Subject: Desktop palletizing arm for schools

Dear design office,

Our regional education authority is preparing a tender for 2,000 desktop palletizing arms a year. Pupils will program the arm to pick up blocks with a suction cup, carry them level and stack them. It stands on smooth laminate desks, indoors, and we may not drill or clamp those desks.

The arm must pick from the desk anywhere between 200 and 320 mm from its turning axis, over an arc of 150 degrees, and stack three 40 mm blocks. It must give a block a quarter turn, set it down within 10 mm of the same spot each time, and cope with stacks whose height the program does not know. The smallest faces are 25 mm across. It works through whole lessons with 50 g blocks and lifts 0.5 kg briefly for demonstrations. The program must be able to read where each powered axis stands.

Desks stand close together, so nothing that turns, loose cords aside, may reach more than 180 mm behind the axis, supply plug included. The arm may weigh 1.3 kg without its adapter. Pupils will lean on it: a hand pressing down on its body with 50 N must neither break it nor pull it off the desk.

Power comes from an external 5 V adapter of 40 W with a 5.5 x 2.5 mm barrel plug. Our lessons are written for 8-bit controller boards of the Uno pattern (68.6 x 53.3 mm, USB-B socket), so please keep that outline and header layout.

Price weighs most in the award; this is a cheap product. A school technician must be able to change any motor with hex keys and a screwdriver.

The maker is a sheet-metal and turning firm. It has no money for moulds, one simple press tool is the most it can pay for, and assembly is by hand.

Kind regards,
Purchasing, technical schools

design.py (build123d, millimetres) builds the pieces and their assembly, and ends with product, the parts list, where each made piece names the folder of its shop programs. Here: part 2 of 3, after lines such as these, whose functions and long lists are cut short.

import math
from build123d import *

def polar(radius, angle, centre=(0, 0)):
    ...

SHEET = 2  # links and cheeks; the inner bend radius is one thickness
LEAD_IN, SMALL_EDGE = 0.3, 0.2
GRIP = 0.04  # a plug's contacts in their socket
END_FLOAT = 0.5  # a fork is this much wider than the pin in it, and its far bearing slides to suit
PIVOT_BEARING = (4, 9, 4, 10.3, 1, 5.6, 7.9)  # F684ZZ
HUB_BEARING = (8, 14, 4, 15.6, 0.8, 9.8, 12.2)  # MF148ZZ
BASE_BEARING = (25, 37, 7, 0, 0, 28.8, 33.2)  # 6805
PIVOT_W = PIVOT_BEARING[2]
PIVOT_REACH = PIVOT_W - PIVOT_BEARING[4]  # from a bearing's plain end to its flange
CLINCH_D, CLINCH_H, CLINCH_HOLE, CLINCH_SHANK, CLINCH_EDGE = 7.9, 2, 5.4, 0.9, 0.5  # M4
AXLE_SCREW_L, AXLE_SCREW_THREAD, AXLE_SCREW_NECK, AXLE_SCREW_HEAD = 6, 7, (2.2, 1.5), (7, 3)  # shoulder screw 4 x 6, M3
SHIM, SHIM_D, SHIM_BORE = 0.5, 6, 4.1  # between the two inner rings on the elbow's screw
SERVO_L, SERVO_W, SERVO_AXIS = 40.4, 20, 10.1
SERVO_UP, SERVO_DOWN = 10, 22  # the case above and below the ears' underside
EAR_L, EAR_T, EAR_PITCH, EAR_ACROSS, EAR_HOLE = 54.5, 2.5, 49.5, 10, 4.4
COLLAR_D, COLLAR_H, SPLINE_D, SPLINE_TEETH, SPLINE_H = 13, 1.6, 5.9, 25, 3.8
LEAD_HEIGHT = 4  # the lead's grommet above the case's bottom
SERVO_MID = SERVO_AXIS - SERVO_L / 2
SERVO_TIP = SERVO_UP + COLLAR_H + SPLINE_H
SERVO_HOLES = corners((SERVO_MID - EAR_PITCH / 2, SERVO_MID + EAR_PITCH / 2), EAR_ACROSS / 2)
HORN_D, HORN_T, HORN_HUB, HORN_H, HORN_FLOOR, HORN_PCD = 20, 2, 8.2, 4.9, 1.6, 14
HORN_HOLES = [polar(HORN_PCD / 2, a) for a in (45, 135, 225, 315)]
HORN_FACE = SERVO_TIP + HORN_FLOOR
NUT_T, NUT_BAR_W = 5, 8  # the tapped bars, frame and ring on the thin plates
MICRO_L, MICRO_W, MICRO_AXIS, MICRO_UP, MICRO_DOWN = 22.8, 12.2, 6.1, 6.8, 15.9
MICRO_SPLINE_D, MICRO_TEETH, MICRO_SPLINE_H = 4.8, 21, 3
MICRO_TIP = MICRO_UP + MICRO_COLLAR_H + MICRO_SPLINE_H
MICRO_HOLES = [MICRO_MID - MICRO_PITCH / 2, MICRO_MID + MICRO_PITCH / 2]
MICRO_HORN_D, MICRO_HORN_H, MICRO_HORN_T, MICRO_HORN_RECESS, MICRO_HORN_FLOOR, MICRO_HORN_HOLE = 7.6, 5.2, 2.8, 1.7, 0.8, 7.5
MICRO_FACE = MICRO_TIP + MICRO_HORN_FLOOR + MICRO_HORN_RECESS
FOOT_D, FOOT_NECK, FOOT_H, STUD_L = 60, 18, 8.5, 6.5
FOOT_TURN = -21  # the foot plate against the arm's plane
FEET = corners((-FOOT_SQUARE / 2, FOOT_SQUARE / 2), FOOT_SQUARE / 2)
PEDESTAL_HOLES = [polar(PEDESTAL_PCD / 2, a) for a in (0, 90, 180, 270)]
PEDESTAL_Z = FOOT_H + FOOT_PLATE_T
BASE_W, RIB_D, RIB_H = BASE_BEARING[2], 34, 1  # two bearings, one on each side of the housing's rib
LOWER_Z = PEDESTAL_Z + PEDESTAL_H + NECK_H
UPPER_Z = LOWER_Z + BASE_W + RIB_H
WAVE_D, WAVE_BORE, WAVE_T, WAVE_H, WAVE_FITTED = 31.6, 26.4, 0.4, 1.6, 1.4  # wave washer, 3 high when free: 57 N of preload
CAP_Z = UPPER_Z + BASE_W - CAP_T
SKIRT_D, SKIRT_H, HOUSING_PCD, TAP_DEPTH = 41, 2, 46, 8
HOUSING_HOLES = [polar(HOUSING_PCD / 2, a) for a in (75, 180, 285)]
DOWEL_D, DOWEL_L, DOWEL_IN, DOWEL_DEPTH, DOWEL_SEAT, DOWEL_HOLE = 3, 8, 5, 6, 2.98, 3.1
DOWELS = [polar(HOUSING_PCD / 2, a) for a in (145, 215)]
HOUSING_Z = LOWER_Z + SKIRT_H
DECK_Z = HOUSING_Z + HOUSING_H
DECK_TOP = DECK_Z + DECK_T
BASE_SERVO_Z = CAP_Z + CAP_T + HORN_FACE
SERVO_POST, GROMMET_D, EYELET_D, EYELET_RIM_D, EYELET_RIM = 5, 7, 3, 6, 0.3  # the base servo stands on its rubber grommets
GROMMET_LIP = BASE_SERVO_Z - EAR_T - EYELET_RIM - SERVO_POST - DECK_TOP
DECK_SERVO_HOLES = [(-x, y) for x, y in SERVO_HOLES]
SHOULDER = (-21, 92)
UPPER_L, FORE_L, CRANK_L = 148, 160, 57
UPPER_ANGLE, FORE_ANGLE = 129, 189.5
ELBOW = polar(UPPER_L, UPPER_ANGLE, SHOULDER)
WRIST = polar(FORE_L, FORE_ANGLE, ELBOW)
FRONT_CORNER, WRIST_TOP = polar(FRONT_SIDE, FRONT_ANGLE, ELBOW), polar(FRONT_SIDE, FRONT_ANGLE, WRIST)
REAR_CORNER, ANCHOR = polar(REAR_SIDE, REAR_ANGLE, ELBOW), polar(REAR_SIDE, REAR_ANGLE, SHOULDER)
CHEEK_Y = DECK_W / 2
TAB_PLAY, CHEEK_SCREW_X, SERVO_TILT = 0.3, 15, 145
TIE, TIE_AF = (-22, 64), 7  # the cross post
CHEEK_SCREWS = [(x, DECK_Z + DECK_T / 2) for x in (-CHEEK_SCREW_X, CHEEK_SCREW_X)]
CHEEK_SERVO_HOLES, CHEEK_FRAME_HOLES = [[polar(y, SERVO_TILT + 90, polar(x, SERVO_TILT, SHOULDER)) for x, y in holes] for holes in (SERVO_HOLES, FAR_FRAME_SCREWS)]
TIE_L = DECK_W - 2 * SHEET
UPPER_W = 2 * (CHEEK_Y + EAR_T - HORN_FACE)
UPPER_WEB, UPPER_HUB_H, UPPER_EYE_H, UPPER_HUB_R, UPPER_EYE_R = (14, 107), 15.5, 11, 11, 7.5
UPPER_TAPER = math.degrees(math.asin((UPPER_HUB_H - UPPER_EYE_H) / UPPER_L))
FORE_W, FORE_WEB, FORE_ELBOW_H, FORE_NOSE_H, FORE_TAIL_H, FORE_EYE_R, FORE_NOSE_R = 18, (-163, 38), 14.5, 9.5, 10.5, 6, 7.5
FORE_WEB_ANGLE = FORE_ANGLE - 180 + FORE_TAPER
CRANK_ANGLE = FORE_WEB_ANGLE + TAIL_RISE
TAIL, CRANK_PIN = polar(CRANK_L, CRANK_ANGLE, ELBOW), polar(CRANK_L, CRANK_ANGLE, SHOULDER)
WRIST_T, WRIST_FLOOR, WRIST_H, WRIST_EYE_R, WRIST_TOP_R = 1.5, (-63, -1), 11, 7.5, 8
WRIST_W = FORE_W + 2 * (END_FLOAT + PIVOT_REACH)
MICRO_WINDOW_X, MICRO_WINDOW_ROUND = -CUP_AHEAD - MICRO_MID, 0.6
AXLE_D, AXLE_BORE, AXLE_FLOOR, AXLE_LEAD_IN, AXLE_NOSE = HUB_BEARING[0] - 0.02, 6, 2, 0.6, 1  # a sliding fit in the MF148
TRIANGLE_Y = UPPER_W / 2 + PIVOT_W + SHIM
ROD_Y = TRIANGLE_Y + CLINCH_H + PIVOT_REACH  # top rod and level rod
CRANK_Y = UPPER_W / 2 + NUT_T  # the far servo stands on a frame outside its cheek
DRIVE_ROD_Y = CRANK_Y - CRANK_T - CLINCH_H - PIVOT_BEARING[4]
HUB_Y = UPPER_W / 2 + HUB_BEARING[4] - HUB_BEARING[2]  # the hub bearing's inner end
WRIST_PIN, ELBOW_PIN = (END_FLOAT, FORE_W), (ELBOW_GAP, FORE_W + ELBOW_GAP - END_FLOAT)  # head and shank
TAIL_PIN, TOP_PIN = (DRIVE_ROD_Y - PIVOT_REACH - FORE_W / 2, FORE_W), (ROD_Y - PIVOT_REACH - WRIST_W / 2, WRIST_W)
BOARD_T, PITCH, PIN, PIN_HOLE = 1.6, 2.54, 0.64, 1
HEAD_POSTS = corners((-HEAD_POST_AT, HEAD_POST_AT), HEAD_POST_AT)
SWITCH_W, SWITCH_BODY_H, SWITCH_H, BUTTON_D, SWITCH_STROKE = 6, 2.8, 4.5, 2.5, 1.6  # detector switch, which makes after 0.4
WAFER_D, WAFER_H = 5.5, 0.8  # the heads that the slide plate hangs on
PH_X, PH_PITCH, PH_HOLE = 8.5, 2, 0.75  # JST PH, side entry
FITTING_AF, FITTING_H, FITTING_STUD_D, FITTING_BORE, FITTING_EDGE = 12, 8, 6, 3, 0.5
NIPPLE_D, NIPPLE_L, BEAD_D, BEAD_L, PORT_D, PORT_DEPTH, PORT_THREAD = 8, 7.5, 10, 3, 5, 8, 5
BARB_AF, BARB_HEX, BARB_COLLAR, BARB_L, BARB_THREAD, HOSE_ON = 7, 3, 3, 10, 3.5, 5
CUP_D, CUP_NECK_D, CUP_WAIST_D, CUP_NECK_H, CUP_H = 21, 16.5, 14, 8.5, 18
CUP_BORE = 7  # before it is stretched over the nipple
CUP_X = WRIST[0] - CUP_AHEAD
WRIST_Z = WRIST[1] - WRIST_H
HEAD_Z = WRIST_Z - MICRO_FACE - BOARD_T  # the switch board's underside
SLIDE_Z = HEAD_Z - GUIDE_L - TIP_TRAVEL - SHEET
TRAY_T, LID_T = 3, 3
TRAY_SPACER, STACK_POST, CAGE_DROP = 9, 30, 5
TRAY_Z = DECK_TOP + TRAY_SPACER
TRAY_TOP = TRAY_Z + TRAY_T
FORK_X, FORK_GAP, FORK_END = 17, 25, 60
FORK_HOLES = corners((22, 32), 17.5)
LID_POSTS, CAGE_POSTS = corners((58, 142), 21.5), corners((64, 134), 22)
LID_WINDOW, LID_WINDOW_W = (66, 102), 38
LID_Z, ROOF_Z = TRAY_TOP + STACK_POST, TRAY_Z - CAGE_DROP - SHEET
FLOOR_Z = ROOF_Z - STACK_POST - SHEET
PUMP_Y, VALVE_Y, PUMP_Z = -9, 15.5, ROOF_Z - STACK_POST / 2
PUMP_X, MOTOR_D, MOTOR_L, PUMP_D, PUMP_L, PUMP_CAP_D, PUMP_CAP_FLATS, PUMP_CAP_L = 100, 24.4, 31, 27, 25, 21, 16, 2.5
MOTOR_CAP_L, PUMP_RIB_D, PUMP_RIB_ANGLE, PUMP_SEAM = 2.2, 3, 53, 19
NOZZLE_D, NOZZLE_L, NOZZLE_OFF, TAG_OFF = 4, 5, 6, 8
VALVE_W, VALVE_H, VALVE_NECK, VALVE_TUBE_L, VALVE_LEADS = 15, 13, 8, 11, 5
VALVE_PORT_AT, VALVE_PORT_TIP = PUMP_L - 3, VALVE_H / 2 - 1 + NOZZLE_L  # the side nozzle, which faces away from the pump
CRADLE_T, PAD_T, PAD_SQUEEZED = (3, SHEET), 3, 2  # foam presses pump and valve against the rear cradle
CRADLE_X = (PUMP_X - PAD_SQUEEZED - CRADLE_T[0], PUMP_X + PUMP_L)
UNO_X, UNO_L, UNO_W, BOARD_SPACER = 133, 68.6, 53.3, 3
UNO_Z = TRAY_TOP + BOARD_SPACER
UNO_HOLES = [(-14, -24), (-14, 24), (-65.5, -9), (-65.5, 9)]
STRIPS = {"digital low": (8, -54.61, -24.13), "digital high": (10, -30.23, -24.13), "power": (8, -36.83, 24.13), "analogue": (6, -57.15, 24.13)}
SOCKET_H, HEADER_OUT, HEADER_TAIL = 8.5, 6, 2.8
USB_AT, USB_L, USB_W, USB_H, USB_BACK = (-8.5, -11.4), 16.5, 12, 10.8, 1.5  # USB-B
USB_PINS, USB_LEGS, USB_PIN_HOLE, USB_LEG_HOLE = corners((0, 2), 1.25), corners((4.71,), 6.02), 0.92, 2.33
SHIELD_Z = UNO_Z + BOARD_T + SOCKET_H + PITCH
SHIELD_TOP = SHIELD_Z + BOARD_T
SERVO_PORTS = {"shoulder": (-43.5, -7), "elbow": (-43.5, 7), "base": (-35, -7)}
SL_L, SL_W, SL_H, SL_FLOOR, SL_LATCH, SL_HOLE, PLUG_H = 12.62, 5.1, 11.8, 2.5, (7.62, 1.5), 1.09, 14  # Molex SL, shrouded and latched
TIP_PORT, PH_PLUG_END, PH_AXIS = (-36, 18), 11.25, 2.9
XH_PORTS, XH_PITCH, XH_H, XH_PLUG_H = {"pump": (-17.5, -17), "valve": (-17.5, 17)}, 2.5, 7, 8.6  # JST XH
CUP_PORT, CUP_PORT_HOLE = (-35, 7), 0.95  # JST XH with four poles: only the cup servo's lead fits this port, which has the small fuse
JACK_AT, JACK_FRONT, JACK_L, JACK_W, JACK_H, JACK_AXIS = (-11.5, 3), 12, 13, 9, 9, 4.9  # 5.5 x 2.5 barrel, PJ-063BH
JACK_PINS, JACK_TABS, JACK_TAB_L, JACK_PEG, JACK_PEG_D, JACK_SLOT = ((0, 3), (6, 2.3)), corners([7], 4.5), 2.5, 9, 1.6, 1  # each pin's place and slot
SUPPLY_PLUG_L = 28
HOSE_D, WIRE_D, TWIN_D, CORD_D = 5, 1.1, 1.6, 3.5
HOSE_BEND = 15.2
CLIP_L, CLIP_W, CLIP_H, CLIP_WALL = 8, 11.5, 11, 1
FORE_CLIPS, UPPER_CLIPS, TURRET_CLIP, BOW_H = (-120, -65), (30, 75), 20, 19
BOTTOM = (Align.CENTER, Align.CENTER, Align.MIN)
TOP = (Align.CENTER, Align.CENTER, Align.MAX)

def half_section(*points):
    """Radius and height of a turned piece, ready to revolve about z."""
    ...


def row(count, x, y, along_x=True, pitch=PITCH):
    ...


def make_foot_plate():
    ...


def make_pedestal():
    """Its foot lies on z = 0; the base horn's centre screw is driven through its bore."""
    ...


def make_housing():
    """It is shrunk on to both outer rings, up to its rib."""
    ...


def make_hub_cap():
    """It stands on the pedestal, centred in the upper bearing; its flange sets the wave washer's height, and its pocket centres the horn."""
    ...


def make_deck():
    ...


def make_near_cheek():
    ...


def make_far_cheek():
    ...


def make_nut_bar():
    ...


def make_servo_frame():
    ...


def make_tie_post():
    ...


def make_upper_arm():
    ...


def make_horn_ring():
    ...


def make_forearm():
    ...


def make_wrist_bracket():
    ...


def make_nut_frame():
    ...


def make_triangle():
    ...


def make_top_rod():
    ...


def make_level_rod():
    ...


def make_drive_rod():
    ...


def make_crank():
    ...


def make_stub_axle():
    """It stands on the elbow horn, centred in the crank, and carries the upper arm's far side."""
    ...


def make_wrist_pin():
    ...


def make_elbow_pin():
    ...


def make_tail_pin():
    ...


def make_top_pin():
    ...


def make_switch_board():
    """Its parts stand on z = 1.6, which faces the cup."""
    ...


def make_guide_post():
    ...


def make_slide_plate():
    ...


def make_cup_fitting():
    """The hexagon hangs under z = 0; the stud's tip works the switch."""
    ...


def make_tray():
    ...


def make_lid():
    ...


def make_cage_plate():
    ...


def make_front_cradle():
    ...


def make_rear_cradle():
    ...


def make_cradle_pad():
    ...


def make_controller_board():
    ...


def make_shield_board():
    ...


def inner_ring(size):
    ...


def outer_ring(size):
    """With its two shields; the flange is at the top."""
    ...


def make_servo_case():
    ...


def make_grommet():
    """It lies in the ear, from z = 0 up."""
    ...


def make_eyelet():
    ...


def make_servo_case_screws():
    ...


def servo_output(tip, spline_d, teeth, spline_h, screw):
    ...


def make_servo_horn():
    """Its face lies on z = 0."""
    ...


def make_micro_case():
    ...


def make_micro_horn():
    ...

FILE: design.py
def make_foot_cup():
    r, neck = FOOT_D / 2, FOOT_NECK / 2
    with BuildPart() as cup:
        with BuildSketch(Plane.XZ):
            with BuildLine():
                Polyline((0, 3), (0, 5), (4, 5), (4, 6.5), (2, 6.5), (2, FOOT_H), (neck - 1, FOOT_H))
                Spline((neck - 1, FOOT_H), (neck + 3.5, 6.8), (neck + 11.5, 3.2), (r, 0.8))
                Polyline((r, 0.8), (r, 0), (r - 2, 0))
                ThreePointArc((r - 2, 0), (neck, 2.3), (0, 3))
            make_face()
        revolve(axis=Axis.Z)
    return cup.part


def make_foot_stud():
    with BuildPart() as stud:
        revolve(half_section((0, 5), (4, 5), (4, 6.5), (2, 6.5), (2, FOOT_H + STUD_L - 0.4), (1.6, FOOT_H + STUD_L), (0, FOOT_H + STUD_L)), Axis.Z)
    return stud.part


def make_bellows_cup():
    """It hangs from z = 0; its neck is stretched over the fitting's bead."""
    neck, waist, r, grip = CUP_NECK_D / 2, CUP_WAIST_D / 2, CUP_D / 2, BEAD_L - NIPPLE_L
    fold, low = -CUP_NECK_H - 3.5, -CUP_NECK_H - 6.5
    with BuildPart() as cup:
        with BuildSketch(Plane.XZ) as section:
            with BuildLine():
                Polyline((CUP_BORE / 2, 0), (neck, 0), (neck, 1 - CUP_NECK_H), (waist + 0.3, -CUP_NECK_H - 0.3), (r + 0.5, fold), (waist - 0.3, low),
                         (r, 0.4 - CUP_H), (r, -CUP_H), (r - 0.8, -CUP_H),
                         (waist - 2, low), (r - 1.3, fold), (BEAD_D / 2, -CUP_NECK_H), (BEAD_D / 2, grip), (CUP_BORE / 2, grip), close=True)
            make_face()
            fillet([v for v in section.vertices() if low - 0.1 < v.Y < 1.1 - CUP_NECK_H and v.X > BEAD_D / 2 + 0.1 or v.Y == 0 and v.X > neck - 0.1], 0.8)
        revolve(axis=Axis.Z)
    return cup.part


def make_barb():
    with BuildPart() as barb:
        with BuildSketch():
            RegularPolygon(BARB_AF / 2, 6, major_radius=False)
        extrude(amount=BARB_HEX)
        collar, top = BARB_HEX + BARB_COLLAR, BARB_HEX + BARB_L
        revolve(half_section((0, -BARB_THREAD), (PORT_D / 2, -BARB_THREAD), (PORT_D / 2, collar - 1), (1.6, collar), (1.6, top - 3), (2, top - 3), (1.5, top),
                             (0, top)), Axis.Z)
        Hole(2 / 2)
    return barb.part


def make_switch_body():
    with BuildPart() as body:
        Box(SWITCH_W, SWITCH_W, SWITCH_BODY_H, align=BOTTOM)
        with GridLocations(SWITCH_W + 1.5, 4.5, 2, 2):
            Box(1.5, 0.7, 0.3, align=BOTTOM)
        with Locations((0, 0, SWITCH_BODY_H)):
            Hole(BUTTON_D / 2 + 0.05, 0.8 + SWITCH_STROKE)
    return body.part


def make_switch_button():
    with BuildPart() as button:
        with Locations((0, 0, SWITCH_BODY_H - 0.8)):
            Cylinder(BUTTON_D / 2, SWITCH_H - SWITCH_BODY_H + 0.8, align=BOTTOM)
    return button.part


def make_ph_socket():
    """Its pins stand on x = 0, its mouth faces +x."""
    with BuildPart() as socket:
        with Locations((2.45, 0, 0)):
            Box(7.6, 5.9, 4.8, align=BOTTOM)
        with Locations((3.75, 0, 2.4)):
            Box(5, 4.7, 3.6, mode=Mode.SUBTRACT)
        with Locations(*row(2, 0, 0, False, PH_PITCH)):
            Box(0.5, 0.5, HEADER_TAIL, align=TOP)
    return socket.part


def make_ph_plug():
    with BuildPart() as plug:
        with Locations((3.75, 0, 2.4)):
            Box(5, 4.7 + GRIP, 3.6 + GRIP)
        with Locations((PH_PLUG_END - 2.5, 0, PH_AXIS)):
            Box(5, 5.8, 5.6)
    return plug.part


def make_socket_strip(count):
    with BuildPart() as strip:
        Box(count * PITCH, 2.5, SOCKET_H, align=BOTTOM)
        with Locations(*row(count, 0, 0)):
            Box(PIN, 0.3, HEADER_TAIL, align=TOP)
            with Locations((0, 0, SOCKET_H)):
                Box(PIN - GRIP, PIN - GRIP, HEADER_OUT + 0.5, align=TOP, mode=Mode.SUBTRACT)
    return strip.part


def make_pin_strip(count):
    with BuildPart() as strip:
        Box(count * PITCH, PITCH, PITCH, align=BOTTOM)
        with Locations(*[(x, y, -HEADER_TAIL) for x, y in row(count, 0, 0)]):
            Box(PIN, PIN, HEADER_TAIL + PITCH + HEADER_OUT, align=BOTTOM)
    return strip.part


def make_servo_socket():
    """The shroud's keyway and the latch's window are at -y."""
    wide, deep = SL_LATCH
    with BuildPart() as socket:
        Box(SL_L, SL_W, SL_H, align=BOTTOM)
        with Locations((0, -SL_W / 2, 0)):
            Box(wide, 2 * deep, SL_H, align=BOTTOM)
        with BuildSketch(Plane.XY.offset(SL_FLOOR)):
            Rectangle(4 * PITCH + 0.2, PITCH + 0.2)
            Rectangle(2 * PITCH + 0.2, PITCH / 2 + 2, align=(Align.CENTER, Align.MAX))
        extrude(amount=SL_H, mode=Mode.SUBTRACT)
        chamfer(socket.faces().sort_by(Axis.Z)[-1].inner_wires()[0].edges(), LEAD_IN)
        with Locations((0, -SL_W / 2 - deep, SL_H - 4)):
            Box(PITCH, 2, 2, align=BOTTOM, mode=Mode.SUBTRACT)
        with Locations(*[(x, y, -HEADER_TAIL) for x, y in row(4, 0, 0)]):
            Box(PIN, PIN, HEADER_TAIL + SL_FLOOR + HEADER_OUT, align=BOTTOM)
    return socket.part


def make_servo_plug():
    """It stands on the socket's floor; its latch, at -y, is also its key."""
    arm, catch = -PITCH / 2 - 1.9, SL_H - SL_FLOOR - 2.1
    with BuildPart() as plug:
        Box(4 * PITCH, PITCH, PLUG_H, align=BOTTOM)
        with BuildSketch(Plane.YZ):
            Polygon((-PITCH / 2, 0), (-PITCH / 2, 1), (arm + 0.7, 1), (arm + 0.7, PLUG_H - 1), (arm, PLUG_H - 1), (arm, 0), align=None)
        extrude(amount=PITCH, both=True)
        with BuildSketch(Plane.YZ):
            Polygon((arm, catch - 1.7), (arm, catch), (arm - 0.5, catch), align=None)
        extrude(amount=1, both=True)
        with Locations(*row(4, 0, 0)):
            Box(PIN - GRIP, PIN - GRIP, HEADER_OUT + 0.5, align=BOTTOM, mode=Mode.SUBTRACT)
    return plug.part


def make_xh_socket(poles):
    span = (poles - 1) * XH_PITCH
    with BuildPart() as socket:
        Box(span + 4.9, 5.75, XH_H, align=BOTTOM)
        with Locations((0, 0, XH_H)):
            Box(span + 3.3, 4.1, XH_H - 2, align=TOP, mode=Mode.SUBTRACT)
            with Locations((0, -2.5, 0)):
                Box(1, 1, XH_H - 2, align=TOP, mode=Mode.SUBTRACT)  # keyway
        with Locations(*row(poles, 0, 0, True, XH_PITCH)):
            Box(PIN, PIN, HEADER_TAIL, align=TOP)
    return socket.part


def make_xh_plug(poles):
    span = (poles - 1) * XH_PITCH
    with BuildPart() as plug:
        with Locations((0, 0, 2)):
            Box(span + 3.3 + GRIP, 4.1 + GRIP, XH_H - 2, align=BOTTOM)
            with Locations((0, -2.2, 0)):
                Box(0.9, 1, XH_H - 2, align=BOTTOM)  # key
        with Locations((0, 0, XH_H)):
            Box(span + 4.8, 5.7, XH_PLUG_H - XH_H, align=BOTTOM)
    return plug.part


def make_usb_socket():
    with BuildPart() as socket:
        with Locations((USB_L / 2 - USB_BACK, 0, 0)):
            Box(USB_L, USB_W, USB_H, align=BOTTOM)
        with BuildSketch(Plane.YZ.offset(USB_L - USB_BACK)) as mouth:
            with Locations((0, USB_H / 2)):
                Rectangle(8.45, 7.8)
                chamfer(mouth.vertices().group_by(Axis.Y)[-1], 1.5)
                Rectangle(5.6, 3.2, mode=Mode.SUBTRACT)
        extrude(amount=-8.5, mode=Mode.SUBTRACT)
        with Locations(*USB_PINS):
            Box(0.6, 0.6, HEADER_TAIL, align=TOP)
        with Locations(*[(x, y, 1) for x, y in USB_LEGS]):
            Box(1.8, 0.5, HEADER_TAIL + 1, align=TOP)
    return socket.part


def make_jack():
    """Its rear terminal stands on the origin, its mouth faces +x."""
    with BuildPart() as jack:
        with Locations((JACK_FRONT - JACK_L / 2, 0, 0)):
            Box(JACK_L, JACK_W, JACK_H, align=BOTTOM)
        with Locations(Plane.YZ.offset(JACK_FRONT)):
            with Locations((0, JACK_AXIS)):
                CounterSinkHole((5.5 - GRIP) / 2, 3.2, 9.5, 90)
        for x, length in JACK_PINS:
            with Locations((x, 0)):
                Box(0.4, length - 0.6, HEADER_TAIL, align=TOP)
        with Locations(*[(x, y, JACK_AXIS) for x, y in JACK_TABS]):
            Box(JACK_TAB_L - 0.7, 0.4, HEADER_TAIL + JACK_AXIS, align=TOP)  # the shell's two legs
        with Locations((JACK_PEG, 0)):
            Cylinder(JACK_PEG_D / 2 - 0.1, 1.2, align=TOP)
    return jack.part


def make_supply_plug():
    """The barrel hangs under z = 0."""
    with BuildPart() as plug:
        revolve(half_section((1.25, -9.5), (2.75, -9.5), (2.75, 0), (4.5, 0), (4.5, 16), (3.4, 18), (2.6, SUPPLY_PLUG_L), (0, SUPPLY_PLUG_L), (0, -1),
                             (1.25, -1)), Axis.Z)
        with BuildSketch(*[Plane.XY.offset(z) for z in (6, 8.5, 11, 13.5)]):  # grip ribs
            Circle(5)
            Circle(4, mode=Mode.SUBTRACT)
        extrude(amount=1, mode=Mode.SUBTRACT)
    return plug.part


def make_pump_motor():
    """It lies along z, behind the head at z = 0."""
    with BuildPart() as motor:
        Cylinder(MOTOR_D / 2, MOTOR_L, align=TOP)
        fillet(motor.edges().sort_by(Axis.Z)[0], 1)
        with BuildSketch(Plane.XY.offset(MOTOR_CAP_L - MOTOR_L)):  # the seam of the end cap
            Circle(MOTOR_D / 2)
            Circle(MOTOR_D / 2 - 0.3, mode=Mode.SUBTRACT)
        extrude(amount=0.4, mode=Mode.SUBTRACT)
        with Locations((0, 0, MOTOR_CAP_L - MOTOR_L + 0.4)):
            with PolarLocations(MOTOR_D / 2, 4, 45):
                Box(0.8, 2.5, 1.2, align=BOTTOM, mode=Mode.SUBTRACT)  # where the can is crimped on to it
        with Locations((0, 0, -MOTOR_L)):
            Cylinder(3.2, 1.5, align=TOP)
            with Locations((-TAG_OFF, 0), (TAG_OFF, 0)):
                Box(0.5, 2, 3, align=TOP)
    return motor.part


def make_pump_head():
    r = PUMP_D / 2
    with BuildPart() as head:
        revolve(half_section((0, 0), (r, 0), (r, PUMP_SEAM), (r - 0.6, PUMP_SEAM), (r - 0.6, PUMP_SEAM + 1), (r, PUMP_SEAM + 1), (r, PUMP_L), (0, PUMP_L)), Axis.Z)
        with PolarLocations(r - 0.3, 2, PUMP_RIB_ANGLE):
            Cylinder(PUMP_RIB_D / 2, PUMP_L, align=BOTTOM)  # ribs over the two ties that hold the head together
        with BuildSketch(Plane.XY.offset(PUMP_L)):
            Circle(PUMP_CAP_D / 2)
            Rectangle(PUMP_CAP_D + 1, PUMP_CAP_FLATS, mode=Mode.INTERSECT)
        extrude(amount=PUMP_CAP_L)
        with Locations(*[(x, 0, PUMP_L + PUMP_CAP_L) for x in (-NOZZLE_OFF, NOZZLE_OFF)]):  # suction and exhaust
            Cylinder(NOZZLE_D / 2, NOZZLE_L, align=BOTTOM)
            Cylinder(1, NOZZLE_L, align=BOTTOM, mode=Mode.SUBTRACT)
    return head.part


def make_valve():
    """The side nozzle is the common port: at rest it is open to the air through the coil's tube, and switched to the end nozzle."""
    with BuildPart() as valve:
        Box(VALVE_W, VALVE_H, PUMP_L - 6, align=BOTTOM)
        Box(VALVE_H, VALVE_H - 1, PUMP_L, align=BOTTOM)
        Box(VALVE_NECK, VALVE_NECK, PUMP_L + PUMP_CAP_L, align=BOTTOM)
        with Locations((0, 0, -VALVE_TUBE_L)):
            Cylinder(NOZZLE_D / 2, VALVE_TUBE_L + PUMP_L + PUMP_CAP_L + NOZZLE_L, align=BOTTOM)
        with Locations(Location((0, 0, VALVE_PORT_AT), (-90, 0, 0))):
            Cylinder(NOZZLE_D / 2, VALVE_PORT_TIP, align=BOTTOM)
            Cylinder(1, VALVE_PORT_TIP, align=BOTTOM, mode=Mode.SUBTRACT)
        Hole(1)
    return valve.part


def make_clip():
    with BuildPart() as clip:
        with BuildSketch(Plane.YZ):
            with Locations((0, CLIP_H / 2)):
                RectangleRounded(CLIP_W, CLIP_H, 2)
                RectangleRounded(CLIP_W - 2 * CLIP_WALL, CLIP_H - 2 * CLIP_WALL, 1, mode=Mode.SUBTRACT)
            with Locations((CLIP_W / 2, CLIP_H / 3)):
                Rectangle(3, 0.6, mode=Mode.SUBTRACT)  # it springs open here
        extrude(amount=CLIP_L / 2, both=True)
    return clip.part


BUTTON_HEADS = {3: (5.7, 1.65, 2), 4: (7.6, 2.2, 2.5)}  # ISO 7380: across, high, key
PAN_HEADS = {2: (4, 1.6), 3: (5.6, 2.4)}  # ISO 7045: across, high


def make_button_screw(d, length):
    across, high, key = BUTTON_HEADS[d]
    with BuildPart() as screw:
        with BuildSketch(Plane.XZ):
            with BuildLine():
                Polyline((0.2 * across, high), (0, high), (0, -length), (0.39 * d, -length), (d / 2, 0.12 * d - length), (d / 2, 0), (across / 2, 0),
                         (across / 2, 0.15 * high))
                RadiusArc((0.2 * across, high), (across / 2, 0.15 * high), 0.55 * across)
            make_face()
        revolve(axis=Axis.Z)
        with BuildSketch(Plane.XY.offset(high)):
            RegularPolygon(key / 2, 6, major_radius=False)
        extrude(amount=-0.6 * high, mode=Mode.SUBTRACT)
    return screw.part


def make_pan_screw(d, length, head=None):
    across, high = head or PAN_HEADS[d]
    with BuildPart() as screw:
        revolve(half_section((0, -length), (0.38 * d, -length), (d / 2, 0.12 * d - length), (d / 2, 0), (across / 2, 0), (across / 2, high), (0, high)), Axis.Z)
        fillet(screw.edges().sort_by(Axis.Z)[-1], 0.55 * high)
        with Locations((0, 0, high)):
            Box(0.5 * across, 0.12 * across, 0.6 * high, align=TOP, mode=Mode.SUBTRACT)
            Box(0.12 * across, 0.5 * across, 0.6 * high, align=TOP, mode=Mode.SUBTRACT)
    return screw.part


def make_flanged_screw(length):
    """ISO 7380-2, M3."""
    across, high, key = 6.9, *BUTTON_HEADS[3][1:]
    with BuildPart() as screw:
        with BuildSketch(Plane.XZ):
            with BuildLine():
                Polyline((1.2, high), (0, high), (0, -length), (1.2, -length), (1.5, 0.3 - length), (1.5, 0), (across / 2, 0), (across / 2, 0.7), (2.6, 0.7))
                RadiusArc((1.2, high), (2.6, 0.7), 3)
            make_face()
        revolve(axis=Axis.Z)
        with BuildSketch(Plane.XY.offset(high)):
            RegularPolygon(key / 2, 6, major_radius=False)
        extrude(amount=-0.6 * high, mode=Mode.SUBTRACT)
    return screw.part


def make_shoulder_screw():
    """The shoulder's end lies on z = 0."""
    (neck, run_out), (across, high), r, tip = AXLE_SCREW_NECK, AXLE_SCREW_HEAD, PIVOT_BEARING[0] / 2, -AXLE_SCREW_THREAD
    top = AXLE_SCREW_L + high
    with BuildPart() as screw:
        revolve(half_section((0, tip), (1.2, tip), (1.5, tip + 0.3), (1.5, -run_out), (neck / 2, -run_out), (neck / 2, 0), (r - 0.1, 0), (r, 0.1), (r, AXLE_SCREW_L),
                             (across / 2, AXLE_SCREW_L), (across / 2, top - 0.3), (across / 2 - 0.3, top), (0, top)), Axis.Z)
        with BuildSketch(Plane.XY.offset(top)):
            RegularPolygon(1, 6, major_radius=False)
        extrude(amount=-high / 2, mode=Mode.SUBTRACT)
    return screw.part


def make_nut(d, flats, high):
    with BuildPart() as nut:
        with BuildSketch():
            RegularPolygon(flats / 2, 6, major_radius=False)
        extrude(amount=high)
        c = 0.08 * flats
        revolve(half_section((0, 0), (flats / 2, 0), (flats / 2 + 1.5 * c, c), (flats / 2 + 1.5 * c, high - c), (flats / 2, high), (0, high)), Axis.Z,
                mode=Mode.INTERSECT)
        Hole(d / 2)
    return nut.part


def make_clinch_nut():
    with BuildPart() as nut:
        Cylinder(CLINCH_D / 2, CLINCH_H, align=BOTTOM)
        chamfer(nut.edges().sort_by(Axis.Z)[-1], CLINCH_EDGE)
        Cylinder(CLINCH_HOLE / 2, CLINCH_SHANK, align=TOP)
        Hole(4 / 2)
    return nut.part


def make_dowel():
    with BuildPart() as dowel:
        Cylinder(DOWEL_D / 2, DOWEL_L, align=BOTTOM)
        chamfer(dowel.edges().filter_by(GeomType.CIRCLE), LEAD_IN)
    return dowel.part


def make_standoff(d, flats, length, stud=0):
    with BuildPart() as standoff:
        with BuildSketch():
            RegularPolygon(flats / 2, 6, major_radius=False, rotation=30)
        extrude(amount=length)
        with Locations((0, 0, length)):
            Hole(d / 2, 3.5 if stud else TAP_DEPTH)
        if stud:
            Cylinder(d / 2, stud, align=TOP)
        else:
            Hole(d / 2, TAP_DEPTH)
    return standoff.part


def make_wave_washer():
    """Three waves; its lower crests lie on z = 0."""
    wave = (WAVE_H - WAVE_T) / 2
    rims = [Edge.make_spline([(*polar(d / 2, a), wave + polar(wave, 3 * a)[0]) for a in range(0, 360, 10)], periodic=True) for d in (WAVE_BORE, WAVE_D)]
    with BuildPart() as washer:
        extrude(Face.make_surface_from_curves(*rims), WAVE_T, dir=(0, 0, 1))
    return washer.part


def make_washer(outside, bore, thick):
    with BuildPart() as washer:
        Cylinder(outside / 2, thick, align=BOTTOM)
        Hole(bore / 2)
    return washer.part


# ================================================================ Places

NEAR, FAR = -1, 1
FLIP = Rot(180, 0, 0)


def across(place, y, way, angle=0):
    """At a place of the arm's plane, y from the middle; the piece's z points to the NEAR or the FAR side."""
    dx, dz = polar(1, angle)
    return Plane((place[0], y, place[1]), x_dir=(dx, 0, dz), z_dir=(0, way, 0)).location


def along(place, angle, h):
    """A channel whose web runs at that angle, h from the pivot."""
    (x, z), (dx, dz) = polar(h, angle + 90, place), polar(1, angle)
    return Plane((x, 0, z), x_dir=(dx, 0, dz), z_dir=(dz, 0, -dx)).location


def rearward(x, y, z):
    return Plane((x, y, z), x_dir=(0, 1, 0), z_dir=(1, 0, 0)).location


BASE_AT = Rot(0, 0, FOOT_TURN)
UPPER_WEB_ANGLE = UPPER_ANGLE - UPPER_TAPER
UPPER_AT = along(SHOULDER, UPPER_WEB_ANGLE, UPPER_HUB_H)
FORE_AT = along(ELBOW, FORE_WEB_ANGLE, FORE_ELBOW_H)
NEAR_EARS, FAR_EARS = -CHEEK_Y - EAR_T, CHEEK_Y + NUT_T + EAR_T
SERVOS = [Pos(0, 0, BASE_SERVO_Z) * Rot(0, 180, 0), across(SHOULDER, NEAR_EARS, FAR, SERVO_TILT), across(SHOULDER, FAR_EARS, NEAR, SERVO_TILT)]
OUTPUTS = [BASE_AT * Pos(0, 0, BASE_SERVO_Z) * FLIP, across(SHOULDER, NEAR_EARS, FAR, UPPER_WEB_ANGLE), across(SHOULDER, FAR_EARS, NEAR, CRANK_ANGLE)]
HORNS = [place * Pos(0, 0, HORN_FACE) * FLIP for place in OUTPUTS]
MICRO_AT = Pos(CUP_X, 0, WRIST_Z) * Rot(0, 180, 0)
HEAD_AT = Pos(CUP_X, 0, HEAD_Z) * FLIP  # on the switch board's underside, z down
UNO_AT, SHIELD_AT = Pos(UNO_X, 0, UNO_Z + BOARD_T), Pos(UNO_X, 0, SHIELD_TOP)  # on the boards' tops
BARB_AT = rearward(CUP_X + FITTING_AF / 2, 0, SLIDE_Z - FITTING_H / 2)
TIP_AT = SHIELD_AT * Pos(*TIP_PORT) * Rot(0, 0, 180)
SUPPLY_AT = rearward(UNO_X + JACK_AT[0] + JACK_FRONT, JACK_AT[1], SHIELD_TOP + JACK_AXIS)


def pivot(place, face, way):
    """A flanged bearing that is pressed into the plate's face at that y, from that side."""
    return across(place, face - way * PIVOT_REACH, way)


PIVOTS = {  # place; the copy that holds the outer ring, and its body; the inner ring's body
    "wrist near": (pivot(WRIST, -WRIST_W / 2, NEAR), "Wrist bracket-1", "wrist", "forearm"),
    "wrist far": (pivot(WRIST, WRIST_W / 2, FAR), "Wrist bracket-1", "wrist", "forearm"),
    "elbow near": (pivot(ELBOW, -UPPER_W / 2, NEAR), "Upper arm-1", "upper arm", "forearm"),
    "elbow far": (pivot(ELBOW, UPPER_W / 2, FAR), "Upper arm-1", "upper arm", "forearm"),
    "triangle": (pivot(ELBOW, -TRIANGLE_Y, NEAR), "Triangle-1", "triangle", "forearm"),
    "front corner": (pivot(FRONT_CORNER, -ROD_Y, NEAR), "Top rod-1", "top rod", "triangle"),
    "wrist top": (pivot(WRIST_TOP, -ROD_Y, NEAR), "Top rod-1", "top rod", "wrist"),
    "rear corner": (pivot(REAR_CORNER, -ROD_Y, NEAR), "Level rod-1", "level rod", "triangle"),
    "anchor": (pivot(ANCHOR, SHEET - ROD_Y, FAR), "Level rod-1", "level rod", "turret"),
    "tail": (pivot(TAIL, DRIVE_ROD_Y, FAR), "Drive rod-1", "drive rod", "forearm"),
    "crank pin": (pivot(CRANK_PIN, DRIVE_ROD_Y - SHEET, NEAR), "Drive rod-1", "drive rod", "crank"),
}


def behind(name, distance):
    return PIVOTS[name][0] * Pos(0, 0, -distance)


def head_of(name):
    return PIVOTS[name][0] * Pos(0, 0, PIVOT_W)


# ================================================================ Hose and leads

def cable(diameter, finish, way, radius, sweep=0):
    """A cable along straight runs between corners (body, point), bent at that radius, or as wide as sweep where the runs leave room."""
    points = [Vector(point) for _, point in way]
    runs = [(b - a).normalized() for a, b in zip(points, points[1:])]
    through = [(way[0][0], points[0], runs[0])]
    for (body, _), last, point, following, before, after in zip(way[1:], points, points[1:], points[2:], runs, runs[1:]):
        slope, room = math.tan(math.radians(before.get_angle(after)) / 2), 0.42 * min((point - last).length, (following - point).length)
        reach = max(radius * slope, min(sweep * slope, room))
        for spot, direction in ((point - before * reach, before), (point + after * reach, after)):
            if (spot - through[-1][1]).dot(direction) > 0.5:
                through.append((body, spot, direction))
    through.append((way[-1][0], points[-1], runs[-1]))
    return {"d": diameter, "finish": finish, "through": [[body, [round(v, 2) for v in spot], [round(v, 3) for v in direction]] for body, spot, direction in through]}


def on(body, *points):
    return [(body, point) for point in points]


def in_forearm(x, y, h):
    return "forearm", (FORE_AT * Pos(x, -y, h)).position


def in_upper_arm(x, y, h):
    return "upper arm", (UPPER_AT * Pos(x, -y, h)).position


def by_wrist(body, x, y, z):
    return body, (WRIST[0] + x, y, WRIST[1] + z)


def by_elbow(y, inside):
    """In the crook, that far from the elbow's axis."""
    x, z = polar(inside, (FORE_ANGLE + UPPER_ANGLE + 180) / 2, ELBOW)
    return "forearm", (x, y, z)


def through_arm(y, fore_h, crook, bow, upper_h):
    """Through the forearm's clips, under the elbow's pin, and through the upper arm's clips. It is bowed back and to one side in the upper arm,
    and so is longer than the stretched arm needs; a folded arm only slackens it."""
    return [in_forearm(FORE_CLIPS[1] + 35, y, fore_h), by_elbow(*crook), in_upper_arm(UPPER_L - 30, bow, BOW_H),
            in_upper_arm(UPPER_CLIPS[1] + 11, y, upper_h), in_upper_arm(UPPER_WEB[0] + 4, y, upper_h)]


def to_plug(port, low, high, plug_h=SL_FLOOR + PLUG_H):
    """Under the lid's front edge, up through its window, and down into a plug on the shield."""
    x, y, top = UNO_X + port[0], port[1], SHIELD_TOP + SL_FLOOR + PLUG_H
    return on("turret", (LID_WINDOW[0], y, low), (x - 1.9 * high, y, top + high), (x, y, top + high), (x, y, SHIELD_TOP + plug_h))


def servo_lead(way, sweep=0):
    """Pulse, supply, ground and feedback, side by side; they part at the plug."""
    wires = []
    for k, colour in enumerate(("orange", "red", "brown", "white")):
        spread = [(k - 1.5) * (PITCH if n >= len(way) - 2 else WIRE_D + 0.05) for n in range(len(way))]
        wires.append(cable(WIRE_D, f"{colour} plastic", [(body, Vector(point) + (0, s, 0)) for (body, point), s in zip(way, spread)], 4.5, sweep))
    return wires

def load_lead(port, side, ends):
    """From a plug on the shield, forward under the lid, down through the tray's fork and into the pump cage."""
    x, top, wires = UNO_X + port[0], SHIELD_TOP + XH_PLUG_H, []
    for k, colour, end in zip((-1, 1), ("red", "black"), ends):
        s, high = 0.6 * k, top + 3.5
        way = on("turret", (x + k * XH_PITCH / 2, port[1], top), (x + k * XH_PITCH / 2, port[1], high), (x - 12, side * (20 + s), high),
                 (LID_WINDOW[0] + 6, side * (20 + s), high - 2),
                 (FORK_END - 4, side * (10.2 + s), SHIELD_Z), (FORK_END - 4, side * (10.2 + s), ROOF_Z - 4), Vector(end) - (6, 0, 0), end)
        wires.append(cable(WIRE_D, f"{colour} plastic", way, 3.4))
    return wires


def side_lead(side, ears, loop):
    """From a cheek's servo, round the cheek's front edge, under the cross post and along the turret."""
    y = ears + side * (SERVO_DOWN - LEAD_HEIGHT)
    (x0, z0), (x1, z1) = polar(SERVO_AXIS + 0.6, SERVO_TILT, SHOULDER), polar(SERVO_AXIS + 9, SERVO_TILT, SHOULDER)
    return on("turret", (x0, y, z0), (x1, y, z1), *loop, (TIE[0] + 6, side * 18, TIE[1] - 8), (FORK_X, side * 17, 62), (46, side * 7, 67))


def all_cables():
    servo_top, barb, nozzle = BASE_SERVO_Z + SERVO_DOWN, BARB_AT.position + (BARB_HEX + BARB_L - HOSE_ON, 0, 0), PUMP_X + PUMP_L + PUMP_CAP_L
    base_exit, wrist_exit = BASE_SERVO_Z + SERVO_DOWN - LEAD_HEIGHT, WRIST_Z + MICRO_DOWN - LEAD_HEIGHT
    low, high = servo_top + 4.8, servo_top + 8.8  # in the turret's clip
    turn = nozzle + NOZZLE_L + (VALVE_Y - PUMP_Y + NOZZLE_OFF) / 2
    port_x, port_y = PUMP_X + VALVE_PORT_AT, VALVE_Y + VALVE_PORT_TIP
    swing = port_y + HOSE_BEND  # the long hose comes round to the valve's side nozzle behind the pump
    plug_end = SUPPLY_AT.position + (SUPPLY_PLUG_L, 0, 0)
    switch_end, tip_end = [(place * Pos(PH_PLUG_END, 0, PH_AXIS)).position for place in (HEAD_AT * Pos(PH_X, 0), TIP_AT)]
    return [
        cable(HOSE_D, "#a9b6d0 silicone", [("cup", barb), ("cup", barb + (5.5, 0, 0)), by_wrist("wrist", 7.5, 0, -60), by_wrist("wrist", 25.2, -0.5, -46.6),
                                           in_forearm(-150, -1.5, 8.5),
                                           *through_arm(-1.5, 8.5, (-3.5, 5.5), -11.5, 6.2),
                                           *on("turret", (-22, -1.5, low + 3), (8, -1.5, low), (38, -1.5, low), (45, 0, 53), (62, 9, PUMP_Z), (96, swing, PUMP_Z),
                                               (port_x, swing, PUMP_Z), (port_x, port_y - NOZZLE_L + 0.5, PUMP_Z))], HOSE_BEND),
        cable(HOSE_D, "#a9b6d0 silicone", on("turret", (nozzle, VALVE_Y, PUMP_Z), (turn, VALVE_Y, PUMP_Z), (turn, PUMP_Y - NOZZLE_OFF, PUMP_Z),
                                             (nozzle, PUMP_Y - NOZZLE_OFF, PUMP_Z)), HOSE_BEND),
        *servo_lead(side_lead(NEAR, NEAR_EARS, [(-49, -48, 98), (-48, -35, 81), (-37, -22, 70), (-29, -19, 56)]) + to_plug(SERVO_PORTS["shoulder"], 79, 4.8), 25),
        *servo_lead(side_lead(FAR, FAR_EARS, [(-46, 47, 96), (-44, 27, 74), (-33, 13, 57)]) + to_plug(SERVO_PORTS["elbow"], 79, 4.8), 25),
        *servo_lead(on("turret", (-SERVO_AXIS - 0.6, 0, base_exit), (-16, 0, base_exit), (-16, -8, base_exit + 8), (30, -9, low), (50, -7, low))
                    + to_plug(SERVO_PORTS["base"], 82.5, 8)),
        *servo_lead([("wrist", (CUP_X + MICRO_L - MICRO_AXIS, 0, wrist_exit)), by_wrist("wrist", -21, 0, 1), by_wrist("wrist", -18.5, 0, -8),
                     by_wrist("wrist", 5, 0, -8), in_forearm(-153, 0, 3.2), in_forearm(-135, 0, 4.2),  # the loop under the wrist's pin
                     *through_arm(0, 4.2, (3, 4), 10, 10.4),
                     *on("turret", (-20, 0, high + 3), (8, 0, high), (30, 0, high), (50, 7, high - 1)), *to_plug(CUP_PORT, 82.5, 8, XH_PLUG_H)]),
        cable(TWIN_D, "black plastic", [("head", switch_end), ("head", switch_end + (6, 0, 0)), by_wrist("wrist", -2, 0, -43.5), by_wrist("wrist", 6, 0.5, -45),
                                        by_wrist("wrist", 12.5, 1, -41),
                                        by_wrist("wrist", 14, 2.5, -33), in_forearm(-153, 4.5, 8.5), in_forearm(-135, 3, 8.5),
                                        *through_arm(3, 8.5, (0.5, 6), -2, 6.2),
                                        *on("turret", (-22, 3, low + 3), (8, 3, low), (30, 3, low), (50, 12, low), (66, 12, low + 1), tip_end - (8, 0, 0), tip_end)], 5.5),
        *load_lead(XH_PORTS["pump"], NEAR, [(PUMP_X - MOTOR_L - 3, PUMP_Y + s, PUMP_Z) for s in (TAG_OFF, -TAG_OFF)]),
        *load_lead(XH_PORTS["valve"], FAR, [(PUMP_X, VALVE_Y + s, PUMP_Z + VALVE_LEADS) for s in (-1, 1)]),
        cable(CORD_D, "black rubber", on("turret", plug_end, plug_end + (4.5, 0, 0), plug_end + (20, 0, -13), plug_end + (36, 0, -36), (212, JACK_AT[1], CORD_D / 2),
                                         (245, JACK_AT[1], CORD_D / 2)), 12, 60),
    ]


if __name__ == "__main__":
    pivot_outer, pivot_inner, clinch_nut, shoulder_screw = outer_ring(PIVOT_BEARING), inner_ring(PIVOT_BEARING), make_clinch_nut(), make_shoulder_screw()
    base_outer, base_inner, dowel, grommet, eyelet = outer_ring(BASE_BEARING), inner_ring(BASE_BEARING), make_dowel(), make_grommet(), make_eyelet()
    servo, case_screws, horn = make_servo_case(), make_servo_case_screws(), make_servo_horn()
    output = servo_output(SERVO_TIP, SPLINE_D, SPLINE_TEETH, SPLINE_H, 3)
    m4 = {length: make_button_screw(4, length) for length in (8, 10, 14)}
    m3_button = {length: make_button_screw(3, length) for length in (5, 6, 8, 10)}
    m3 = {length: make_pan_screw(3, length) for length in (8, 12, 16)}
    m2 = {length: make_pan_screw(2, length) for length in (4, 6, 8)}
    wafer = {length: make_pan_screw(2, length, (WAFER_D, WAFER_H)) for length in (4, 8)}
    foot_cup, foot_stud, guide_post, cage_plate, clip = make_foot_cup(), make_foot_stud(), make_guide_post(), make_cage_plate(), make_clip()
    servo_post, tray_spacer, board_spacer = make_standoff(2, 4, SERVO_POST, 3), make_washer(6, 3.2, TRAY_SPACER), make_washer(4, 2.2, BOARD_SPACER)
    stack_post, cage_stud, nut_bar, flanged_screw = make_standoff(3, 5.5, STACK_POST), make_standoff(3, 5.5, CAGE_DROP, 6), make_nut_bar(), make_flanged_screw(8)
    sockets = {count: make_socket_strip(count) for count in (6, 8, 10)}
    pins = {count: make_pin_strip(count) for count in (6, 8, 10)}
    servo_socket, servo_plug, xh_socket, xh_plug = make_servo_socket(), make_servo_plug(), make_xh_socket(2), make_xh_plug(2)
    ph_socket, ph_plug, switch_ports = make_ph_socket(), make_ph_plug(), [HEAD_AT * Pos(PH_X, 0), TIP_AT]
    hub_at = across(SHOULDER, HUB_Y, FAR)
    micro_horn_at, nut_frame = Pos(CUP_X, 0, WRIST_Z - MICRO_FACE), make_nut_frame()
    ear_top = [[place * Pos(x, y, 0) * FLIP for x, y in SERVO_HOLES] for place in SERVOS[1:]]
    strips = {count: [Pos(x, y) for n, x, y in STRIPS.values() if n == count] for count in (6, 8, 10)}
    ears = [polar(SERVO_MID + end * EAR_PITCH / 2, SERVO_TILT, SHOULDER) for end in (-1, 1)]
    clinched = {"anchor": "Near cheek-1", "front corner": "Triangle-1", "rear corner": "Triangle-1", "crank pin": "Crank-1"}
    turn = Rot(0, 0, 90)

    assembly = Compound(children=[
        BASE_AT * Pos(0, 0, FOOT_H) * make_foot_plate(),  # Foot plate-1
        *[BASE_AT * Pos(x, y) * foot_cup for x, y in FEET],  # Foot cup
        *[BASE_AT * Pos(x, y) * foot_stud for x, y in FEET],  # Foot stud
        BASE_AT * Pos(0, 0, PEDESTAL_Z) * make_pedestal(),  # Pedestal-1
        *[Pos(0, 0, z) * base_inner for z in (LOWER_Z, UPPER_Z)],  # Base bearing inner
        *[Pos(0, 0, z) * base_outer for z in (LOWER_Z, UPPER_Z)],  # Base bearing outer
        Pos(0, 0, UPPER_Z + BASE_W) * make_wave_washer(),  # Wave washer-1
        BASE_AT * Pos(0, 0, CAP_Z) * make_hub_cap(),  # Hub cap-1
        Pos(0, 0, HOUSING_Z) * make_housing(),  # Housing-1
        *[Pos(x, y, DECK_Z - DOWEL_IN) * dowel for x, y in DOWELS],  # Dowel
        Pos(0, 0, DECK_Z) * make_deck(),  # Deck-1
        across((0, 0), SHEET - CHEEK_Y, NEAR) * make_near_cheek(),  # Near cheek-1
        across((0, 0), CHEEK_Y, NEAR) * make_far_cheek(),  # Far cheek-1
        across(TIE, TIE_L / 2, NEAR) * make_tie_post(),  # Tie post-1
        *[place * servo for place in SERVOS],  # Servo case
        *[place * case_screws for place in SERVOS],  # Servo case screws
        *[place * output for place in OUTPUTS],  # Servo output
        *[place * horn for place in HORNS],  # Servo horn
        *[Pos(x, y, DECK_TOP) * servo_post for x, y in DECK_SERVO_HOLES],  # Servo post
        *[Pos(x, y, BASE_SERVO_Z - EAR_T) * grommet for x, y in DECK_SERVO_HOLES],  # Grommet
        *[Pos(x, y, DECK_TOP + SERVO_POST) * eyelet for x, y in DECK_SERVO_HOLES],  # Eyelet
        *[Pos(x, y, BASE_SERVO_Z + GROMMET_LIP) * wafer[8] for x, y in DECK_SERVO_HOLES],  # Grommet screw
        *[across(place, -TIE_L / 2, FAR, SERVO_TILT) * nut_bar for place in ears],  # Nut bar
        across(SHOULDER, CHEEK_Y, FAR, SERVO_TILT) * make_servo_frame(),  # Servo frame-1
        UPPER_AT * make_upper_arm(),  # Upper arm-1
        across(SHOULDER, SHEET - UPPER_W / 2, FAR, UPPER_WEB_ANGLE) * make_horn_ring(),  # Horn ring-1
        FORE_AT * make_forearm(),  # Forearm-1
        Pos(WRIST[0], 0, WRIST_Z) * make_wrist_bracket(),  # Wrist bracket-1
        across(ELBOW, SHEET - TRIANGLE_Y, NEAR) * make_triangle(),  # Triangle-1
        across(FRONT_CORNER, SHEET - ROD_Y, NEAR, FORE_ANGLE) * make_top_rod(),  # Top rod-1
        across(ANCHOR, SHEET - ROD_Y, NEAR, UPPER_ANGLE) * make_level_rod(),  # Level rod-1
        across(CRANK_PIN, DRIVE_ROD_Y - SHEET, FAR, UPPER_ANGLE) * make_drive_rod(),  # Drive rod-1
        across(SHOULDER, CRANK_Y, NEAR, CRANK_ANGLE) * make_crank(),  # Crank-1
        across(SHOULDER, CRANK_Y, NEAR) * make_stub_axle(),  # Stub axle-1
        hub_at * outer_ring(HUB_BEARING),  # Hub bearing outer-1
        hub_at * inner_ring(HUB_BEARING),  # Hub bearing inner-1
        *[place * pivot_outer for place, *_ in PIVOTS.values()],  # Pivot bearing outer
        *[place * pivot_inner for place, *_ in PIVOTS.values()],  # Pivot bearing inner
        behind("wrist near", WRIST_PIN[0]) * make_wrist_pin(),  # Wrist pin-1
        behind("elbow near", ELBOW_PIN[0]) * make_elbow_pin(),  # Elbow pin-1
        behind("tail", TAIL_PIN[0]) * make_tail_pin(),  # Tail pin-1
        behind("wrist top", TOP_PIN[0]) * make_top_pin(),  # Top pin-1
        *[behind(name, CLINCH_H) * clinch_nut for name in clinched],  # Clinch nut
        behind("triangle", SHIM) * make_washer(SHIM_D, SHIM_BORE, SHIM),  # Shim-1
        *[behind(name, END_FLOAT) * shoulder_screw for name in ("wrist far", "elbow far")],  # Shoulder screw
        *[head_of(name) * m4[8] for name in clinched],  # Screw M4x8
        *[across(TIE, side * CHEEK_Y, side) * m4[8] for side in (NEAR, FAR)],  # Screw M4x8
        *[place * m4[10] for place in (*ear_top[0], head_of("wrist near"), head_of("wrist top"), head_of("tail"))],  # Screw M4x10
        head_of("triangle") * m4[14],  # Screw M4x14-1
        *[place * flanged_screw for place in ear_top[1]],  # Flanged screw
        *[HORNS[0] * Pos(x, y, HORN_T) * m3_button[10] for x, y in HORN_HOLES],  # Button screw M3x10
        *[HORNS[1] * Pos(x, y, HORN_T) * m3_button[8] for x, y in HORN_HOLES],  # Button screw M3x8
        *[HORNS[2] * Pos(x, y, HORN_T) * m3_button[5] for x, y in HORN_HOLES],  # Button screw M3x5
        *[place * FLIP * m3_button[6] for place in HORNS[:2]],  # Button screw M3x6
        *[across(place, TIE_L / 2, NEAR) * m3_button[6] for place in CHEEK_FRAME_HOLES],  # Button screw M3x6
        HORNS[2] * FLIP * Pos(0, 0, AXLE_FLOOR) * m3_button[8],  # Button screw M3x8-5
        *[BASE_AT * Pos(x, y, FOOT_H) * FLIP * m3[8] for x, y in PEDESTAL_HOLES],  # Screw M3x8
        *[across(place, side * CHEEK_Y, side) * m3[8] for side in (NEAR, FAR) for place in CHEEK_SCREWS],  # Screw M3x8
        *[Pos(x, y, DECK_TOP) * m3[12] for x, y in HOUSING_HOLES],  # Screw M3x12
        *[place * Pos(x, 0, SHEET) * clip for place, xs in ((UPPER_AT, UPPER_CLIPS), (FORE_AT, FORE_CLIPS)) for x in xs],  # Cable clip
        Pos(TURRET_CLIP, 0, BASE_SERVO_Z + SERVO_DOWN) * clip,  # Cable clip-5
        MICRO_AT * make_micro_case(),  # Micro servo case-1
        Pos(CUP_X, 0, WRIST_Z) * FLIP * servo_output(MICRO_TIP, MICRO_SPLINE_D, MICRO_TEETH, MICRO_SPLINE_H, 2),  # Micro servo output-1
        micro_horn_at * make_micro_horn(),  # Micro horn-1
        *[MICRO_AT * Pos(x, 0, EAR_T) * m2[6] for x in MICRO_HOLES],  # Screw M2x6
        *[Pos(WRIST[0] + MICRO_WINDOW_X, 0, WRIST_Z + WRIST_T) * Rot(0, 0, angle) * nut_frame for angle in (0, 180)],  # Nut frame
        micro_horn_at * Pos(0, 0, MICRO_HORN_RECESS) * FLIP * m2[4],  # Screw M2x4-1
        HEAD_AT * Pos(0, 0, -BOARD_T) * make_switch_board(),  # Switch board-1
        *[HEAD_AT * Pos(0, y) * m2[4] for y in (-MICRO_HORN_HOLE, MICRO_HORN_HOLE)],  # Screw M2x4
        HEAD_AT * make_switch_body(),  # Tip switch body-1
        HEAD_AT * make_switch_button(),  # Tip switch button-1
        *[place * ph_socket for place in switch_ports],  # Switch socket
        *[place * ph_plug for place in switch_ports],  # Switch plug
        *[HEAD_AT * Pos(x, y) * guide_post for x, y in HEAD_POSTS],  # Guide post
        *[HEAD_AT * Pos(x, y, -BOARD_T) * FLIP * m2[6] for x, y in HEAD_POSTS],  # Screw M2x6
        Pos(CUP_X, 0, SLIDE_Z) * make_slide_plate(),  # Slide plate-1
        *[Pos(CUP_X + x, y, SLIDE_Z) * FLIP * wafer[4] for x, y in HEAD_POSTS],  # Guide screw
        Pos(CUP_X, 0, SLIDE_Z) * turn * make_cup_fitting(),  # Cup fitting-1
        Pos(CUP_X, 0, SLIDE_Z + SHEET) * make_nut(FITTING_STUD_D, 10, 3),  # Fitting nut-1
        BARB_AT * make_barb(),  # Hose barb-1
        Pos(CUP_X, 0, SLIDE_Z - FITTING_H) * make_bellows_cup(),  # Bellows cup-1
        Pos(0, 0, TRAY_Z) * make_tray(),  # Tray-1
        *[Pos(x, y, DECK_TOP) * tray_spacer for x, y in FORK_HOLES],  # Tray spacer
        *[Pos(x, y, TRAY_TOP) * m3[16] for x, y in FORK_HOLES],  # Screw M3x16
        *[Pos(x, y, z) * stack_post for places, z in ((CAGE_POSTS, FLOOR_Z + SHEET), (LID_POSTS, TRAY_TOP)) for x, y in places],  # Stack post
        *[Pos(x, y, ROOF_Z + SHEET) * cage_stud for x, y in CAGE_POSTS],  # Cage stud
        *[Pos(0, 0, z) * cage_plate for z in (FLOOR_Z, ROOF_Z)],  # Cage plate
        Pos(0, 0, LID_Z) * make_lid(),  # Lid-1
        *[Pos(x, y, TRAY_Z) * FLIP * m3[8] for x, y in LID_POSTS],  # Screw M3x8
        *[Pos(x, y, LID_Z + LID_T) * m3[8] for x, y in LID_POSTS],  # Screw M3x8
        *[Pos(x, y, FLOOR_Z) * FLIP * m3[8] for x, y in CAGE_POSTS],  # Screw M3x8
        *[Pos(x, y, TRAY_TOP) * m3_button[6] for x, y in CAGE_POSTS],  # Button screw M3x6
        rearward(CRADLE_X[0], 0, PUMP_Z) * make_front_cradle(),  # Front cradle-1
        rearward(PUMP_X - PAD_SQUEEZED, 0, PUMP_Z) * make_cradle_pad(),  # Cradle pad-1
        rearward(CRADLE_X[1], 0, PUMP_Z) * make_rear_cradle(),  # Rear cradle-1
        rearward(PUMP_X, PUMP_Y, PUMP_Z) * make_pump_motor(),  # Pump motor-1
        rearward(PUMP_X, PUMP_Y, PUMP_Z) * make_pump_head(),  # Pump head-1
        rearward(PUMP_X, VALVE_Y, PUMP_Z) * Rot(0, 0, -90) * make_valve(),  # Valve-1
        Pos(UNO_X, 0, UNO_Z) * make_controller_board(),  # Controller board-1
        *[Pos(UNO_X + x, y, TRAY_TOP) * board_spacer for x, y in UNO_HOLES],  # Board spacer
        *[UNO_AT * Pos(x, y) * m2[8] for x, y in UNO_HOLES],  # Screw M2x8
        UNO_AT * Pos(*USB_AT) * make_usb_socket(),  # USB socket-1
        *[UNO_AT * place * sockets[6] for place in strips[6]],  # Socket strip 6
        *[UNO_AT * place * sockets[8] for place in strips[8]],  # Socket strip 8
        *[UNO_AT * place * sockets[10] for place in strips[10]],  # Socket strip 10
        Pos(UNO_X, 0, SHIELD_Z) * make_shield_board(),  # Shield board-1
        *[Pos(UNO_X, 0, SHIELD_Z) * place * FLIP * pins[6] for place in strips[6]],  # Pin strip 6
        *[Pos(UNO_X, 0, SHIELD_Z) * place * FLIP * pins[8] for place in strips[8]],  # Pin strip 8
        *[Pos(UNO_X, 0, SHIELD_Z) * place * FLIP * pins[10] for place in strips[10]],  # Pin strip 10
        *[SHIELD_AT * Pos(*port) * turn * servo_socket for port in SERVO_PORTS.values()],  # Servo header
        *[SHIELD_AT * Pos(*port, SL_FLOOR) * turn * servo_plug for port in SERVO_PORTS.values()],  # Servo plug
        SHIELD_AT * Pos(*CUP_PORT) * turn * make_xh_socket(4),  # Micro servo socket-1
        SHIELD_AT * Pos(*CUP_PORT) * turn * make_xh_plug(4),  # Micro servo plug-1
        *[SHIELD_AT * Pos(*port) * xh_socket for port in XH_PORTS.values()],  # Load socket
        *[SHIELD_AT * Pos(*port) * xh_plug for port in XH_PORTS.values()],  # Load plug
        SHIELD_AT * Pos(*JACK_AT) * make_jack(),  # Supply jack-1
        SUPPLY_AT * make_supply_plug(),  # Supply plug-1
    ])

    def copies(piece, *numbers):
        return [f"{piece}-{n}" for n in numbers]

    def first(piece, count, start=1):
        return copies(piece, *range(start, start + count))

    def rings(*names):
        """The two rings of each of these pivots' bearings."""
        return [f"Pivot bearing {ring}-{list(PIVOTS).index(name) + 1}" for name in names for ring in ("outer", "inner")]

    def rings_on(body):
        return [rings(name)[k] for name, (_, _, *bodies) in PIVOTS.items() for k in (0, 1) if bodies[k] == body]

    def spot(place, y=0):
        return [place[0], y, place[1]]

    def hinge(name, on, moves, place, y=0, **more):
        return {"name": name, "type": "hinge", "on": on, "moves": moves, "at": spot(place, y), "axis": [0, -1, 0], **more}

    def put(names, way=None, travel=30):
        return {"put": [names] if isinstance(names, str) else names, **({"from": way, "travel": travel} if way else {})}

    def group(name, *steps):
        return {"group": name, "steps": list(steps)}

    def made(name, material, finish):
        return {name: {"folder": name.lower().replace(" ", "_"), "material": material, "finish": finish}}

    def bought(name, material, finish, grams, **more):
        return {"bought": name, "material": material, "finish": finish, "grams": grams, **more}

    def thread(d, pitch, z0, z1, male=False, y=0):
        return {"male": male, "d": d, "pitch": pitch, "from": [0, y, z0], "to": [0, y, z1]}

    UP, DOWN, FRONT, REAR, NEAR_SIDE, FAR_SIDE = [0, 0, 1], [0, 0, -1], [-1, 0, 0], [1, 0, 0], [0, -1, 0], [0, 1, 0]
    OVER_UPPER, UNDER_FORE = [round(v, 4) for v in spot(polar(1, UPPER_WEB_ANGLE - 90))], [round(v, 4) for v in spot(polar(1, FORE_WEB_ANGLE - 90))]
    GREY, BLACK, WHITE = "#56545d anodised aluminium", "black plastic", "white plastic"
    SERVO = "hobby servo standard 40 x 20, 55 g, metal gears 280:1, position feedback, 5 V 2 A, 1.2 N m"
    MICRO = "hobby servo micro 23 x 12, 13 g, metal gears 320:1, position feedback, 5 V 0.6 A, 0.18 N m"
    FOOT = "suction foot 60 mm, flat, 8.5 high, clear PVC, with M4 stud"
    PUMP = "diaphragm vacuum pump 370, 5 V 0.4 A, 2 l/min, -55 kPa"
    F684, MF148 = "flanged ball bearing F684ZZ 4 x 9 x 4", "flanged ball bearing MF148ZZ 8 x 14 x 4"
    SWITCH = "detector switch 6 x 6 x 4.5, surface mount, makes at 0.4 of 1.6 mm travel, 0.35 N"

    pieces = {}
    for name in ("Foot plate", "Near cheek", "Far cheek", "Upper arm", "Forearm", "Wrist bracket", "Triangle", "Top rod", "Level rod", "Drive rod", "Crank", "Lid"):
        pieces |= made(name, "aluminium 5052-H32", GREY)
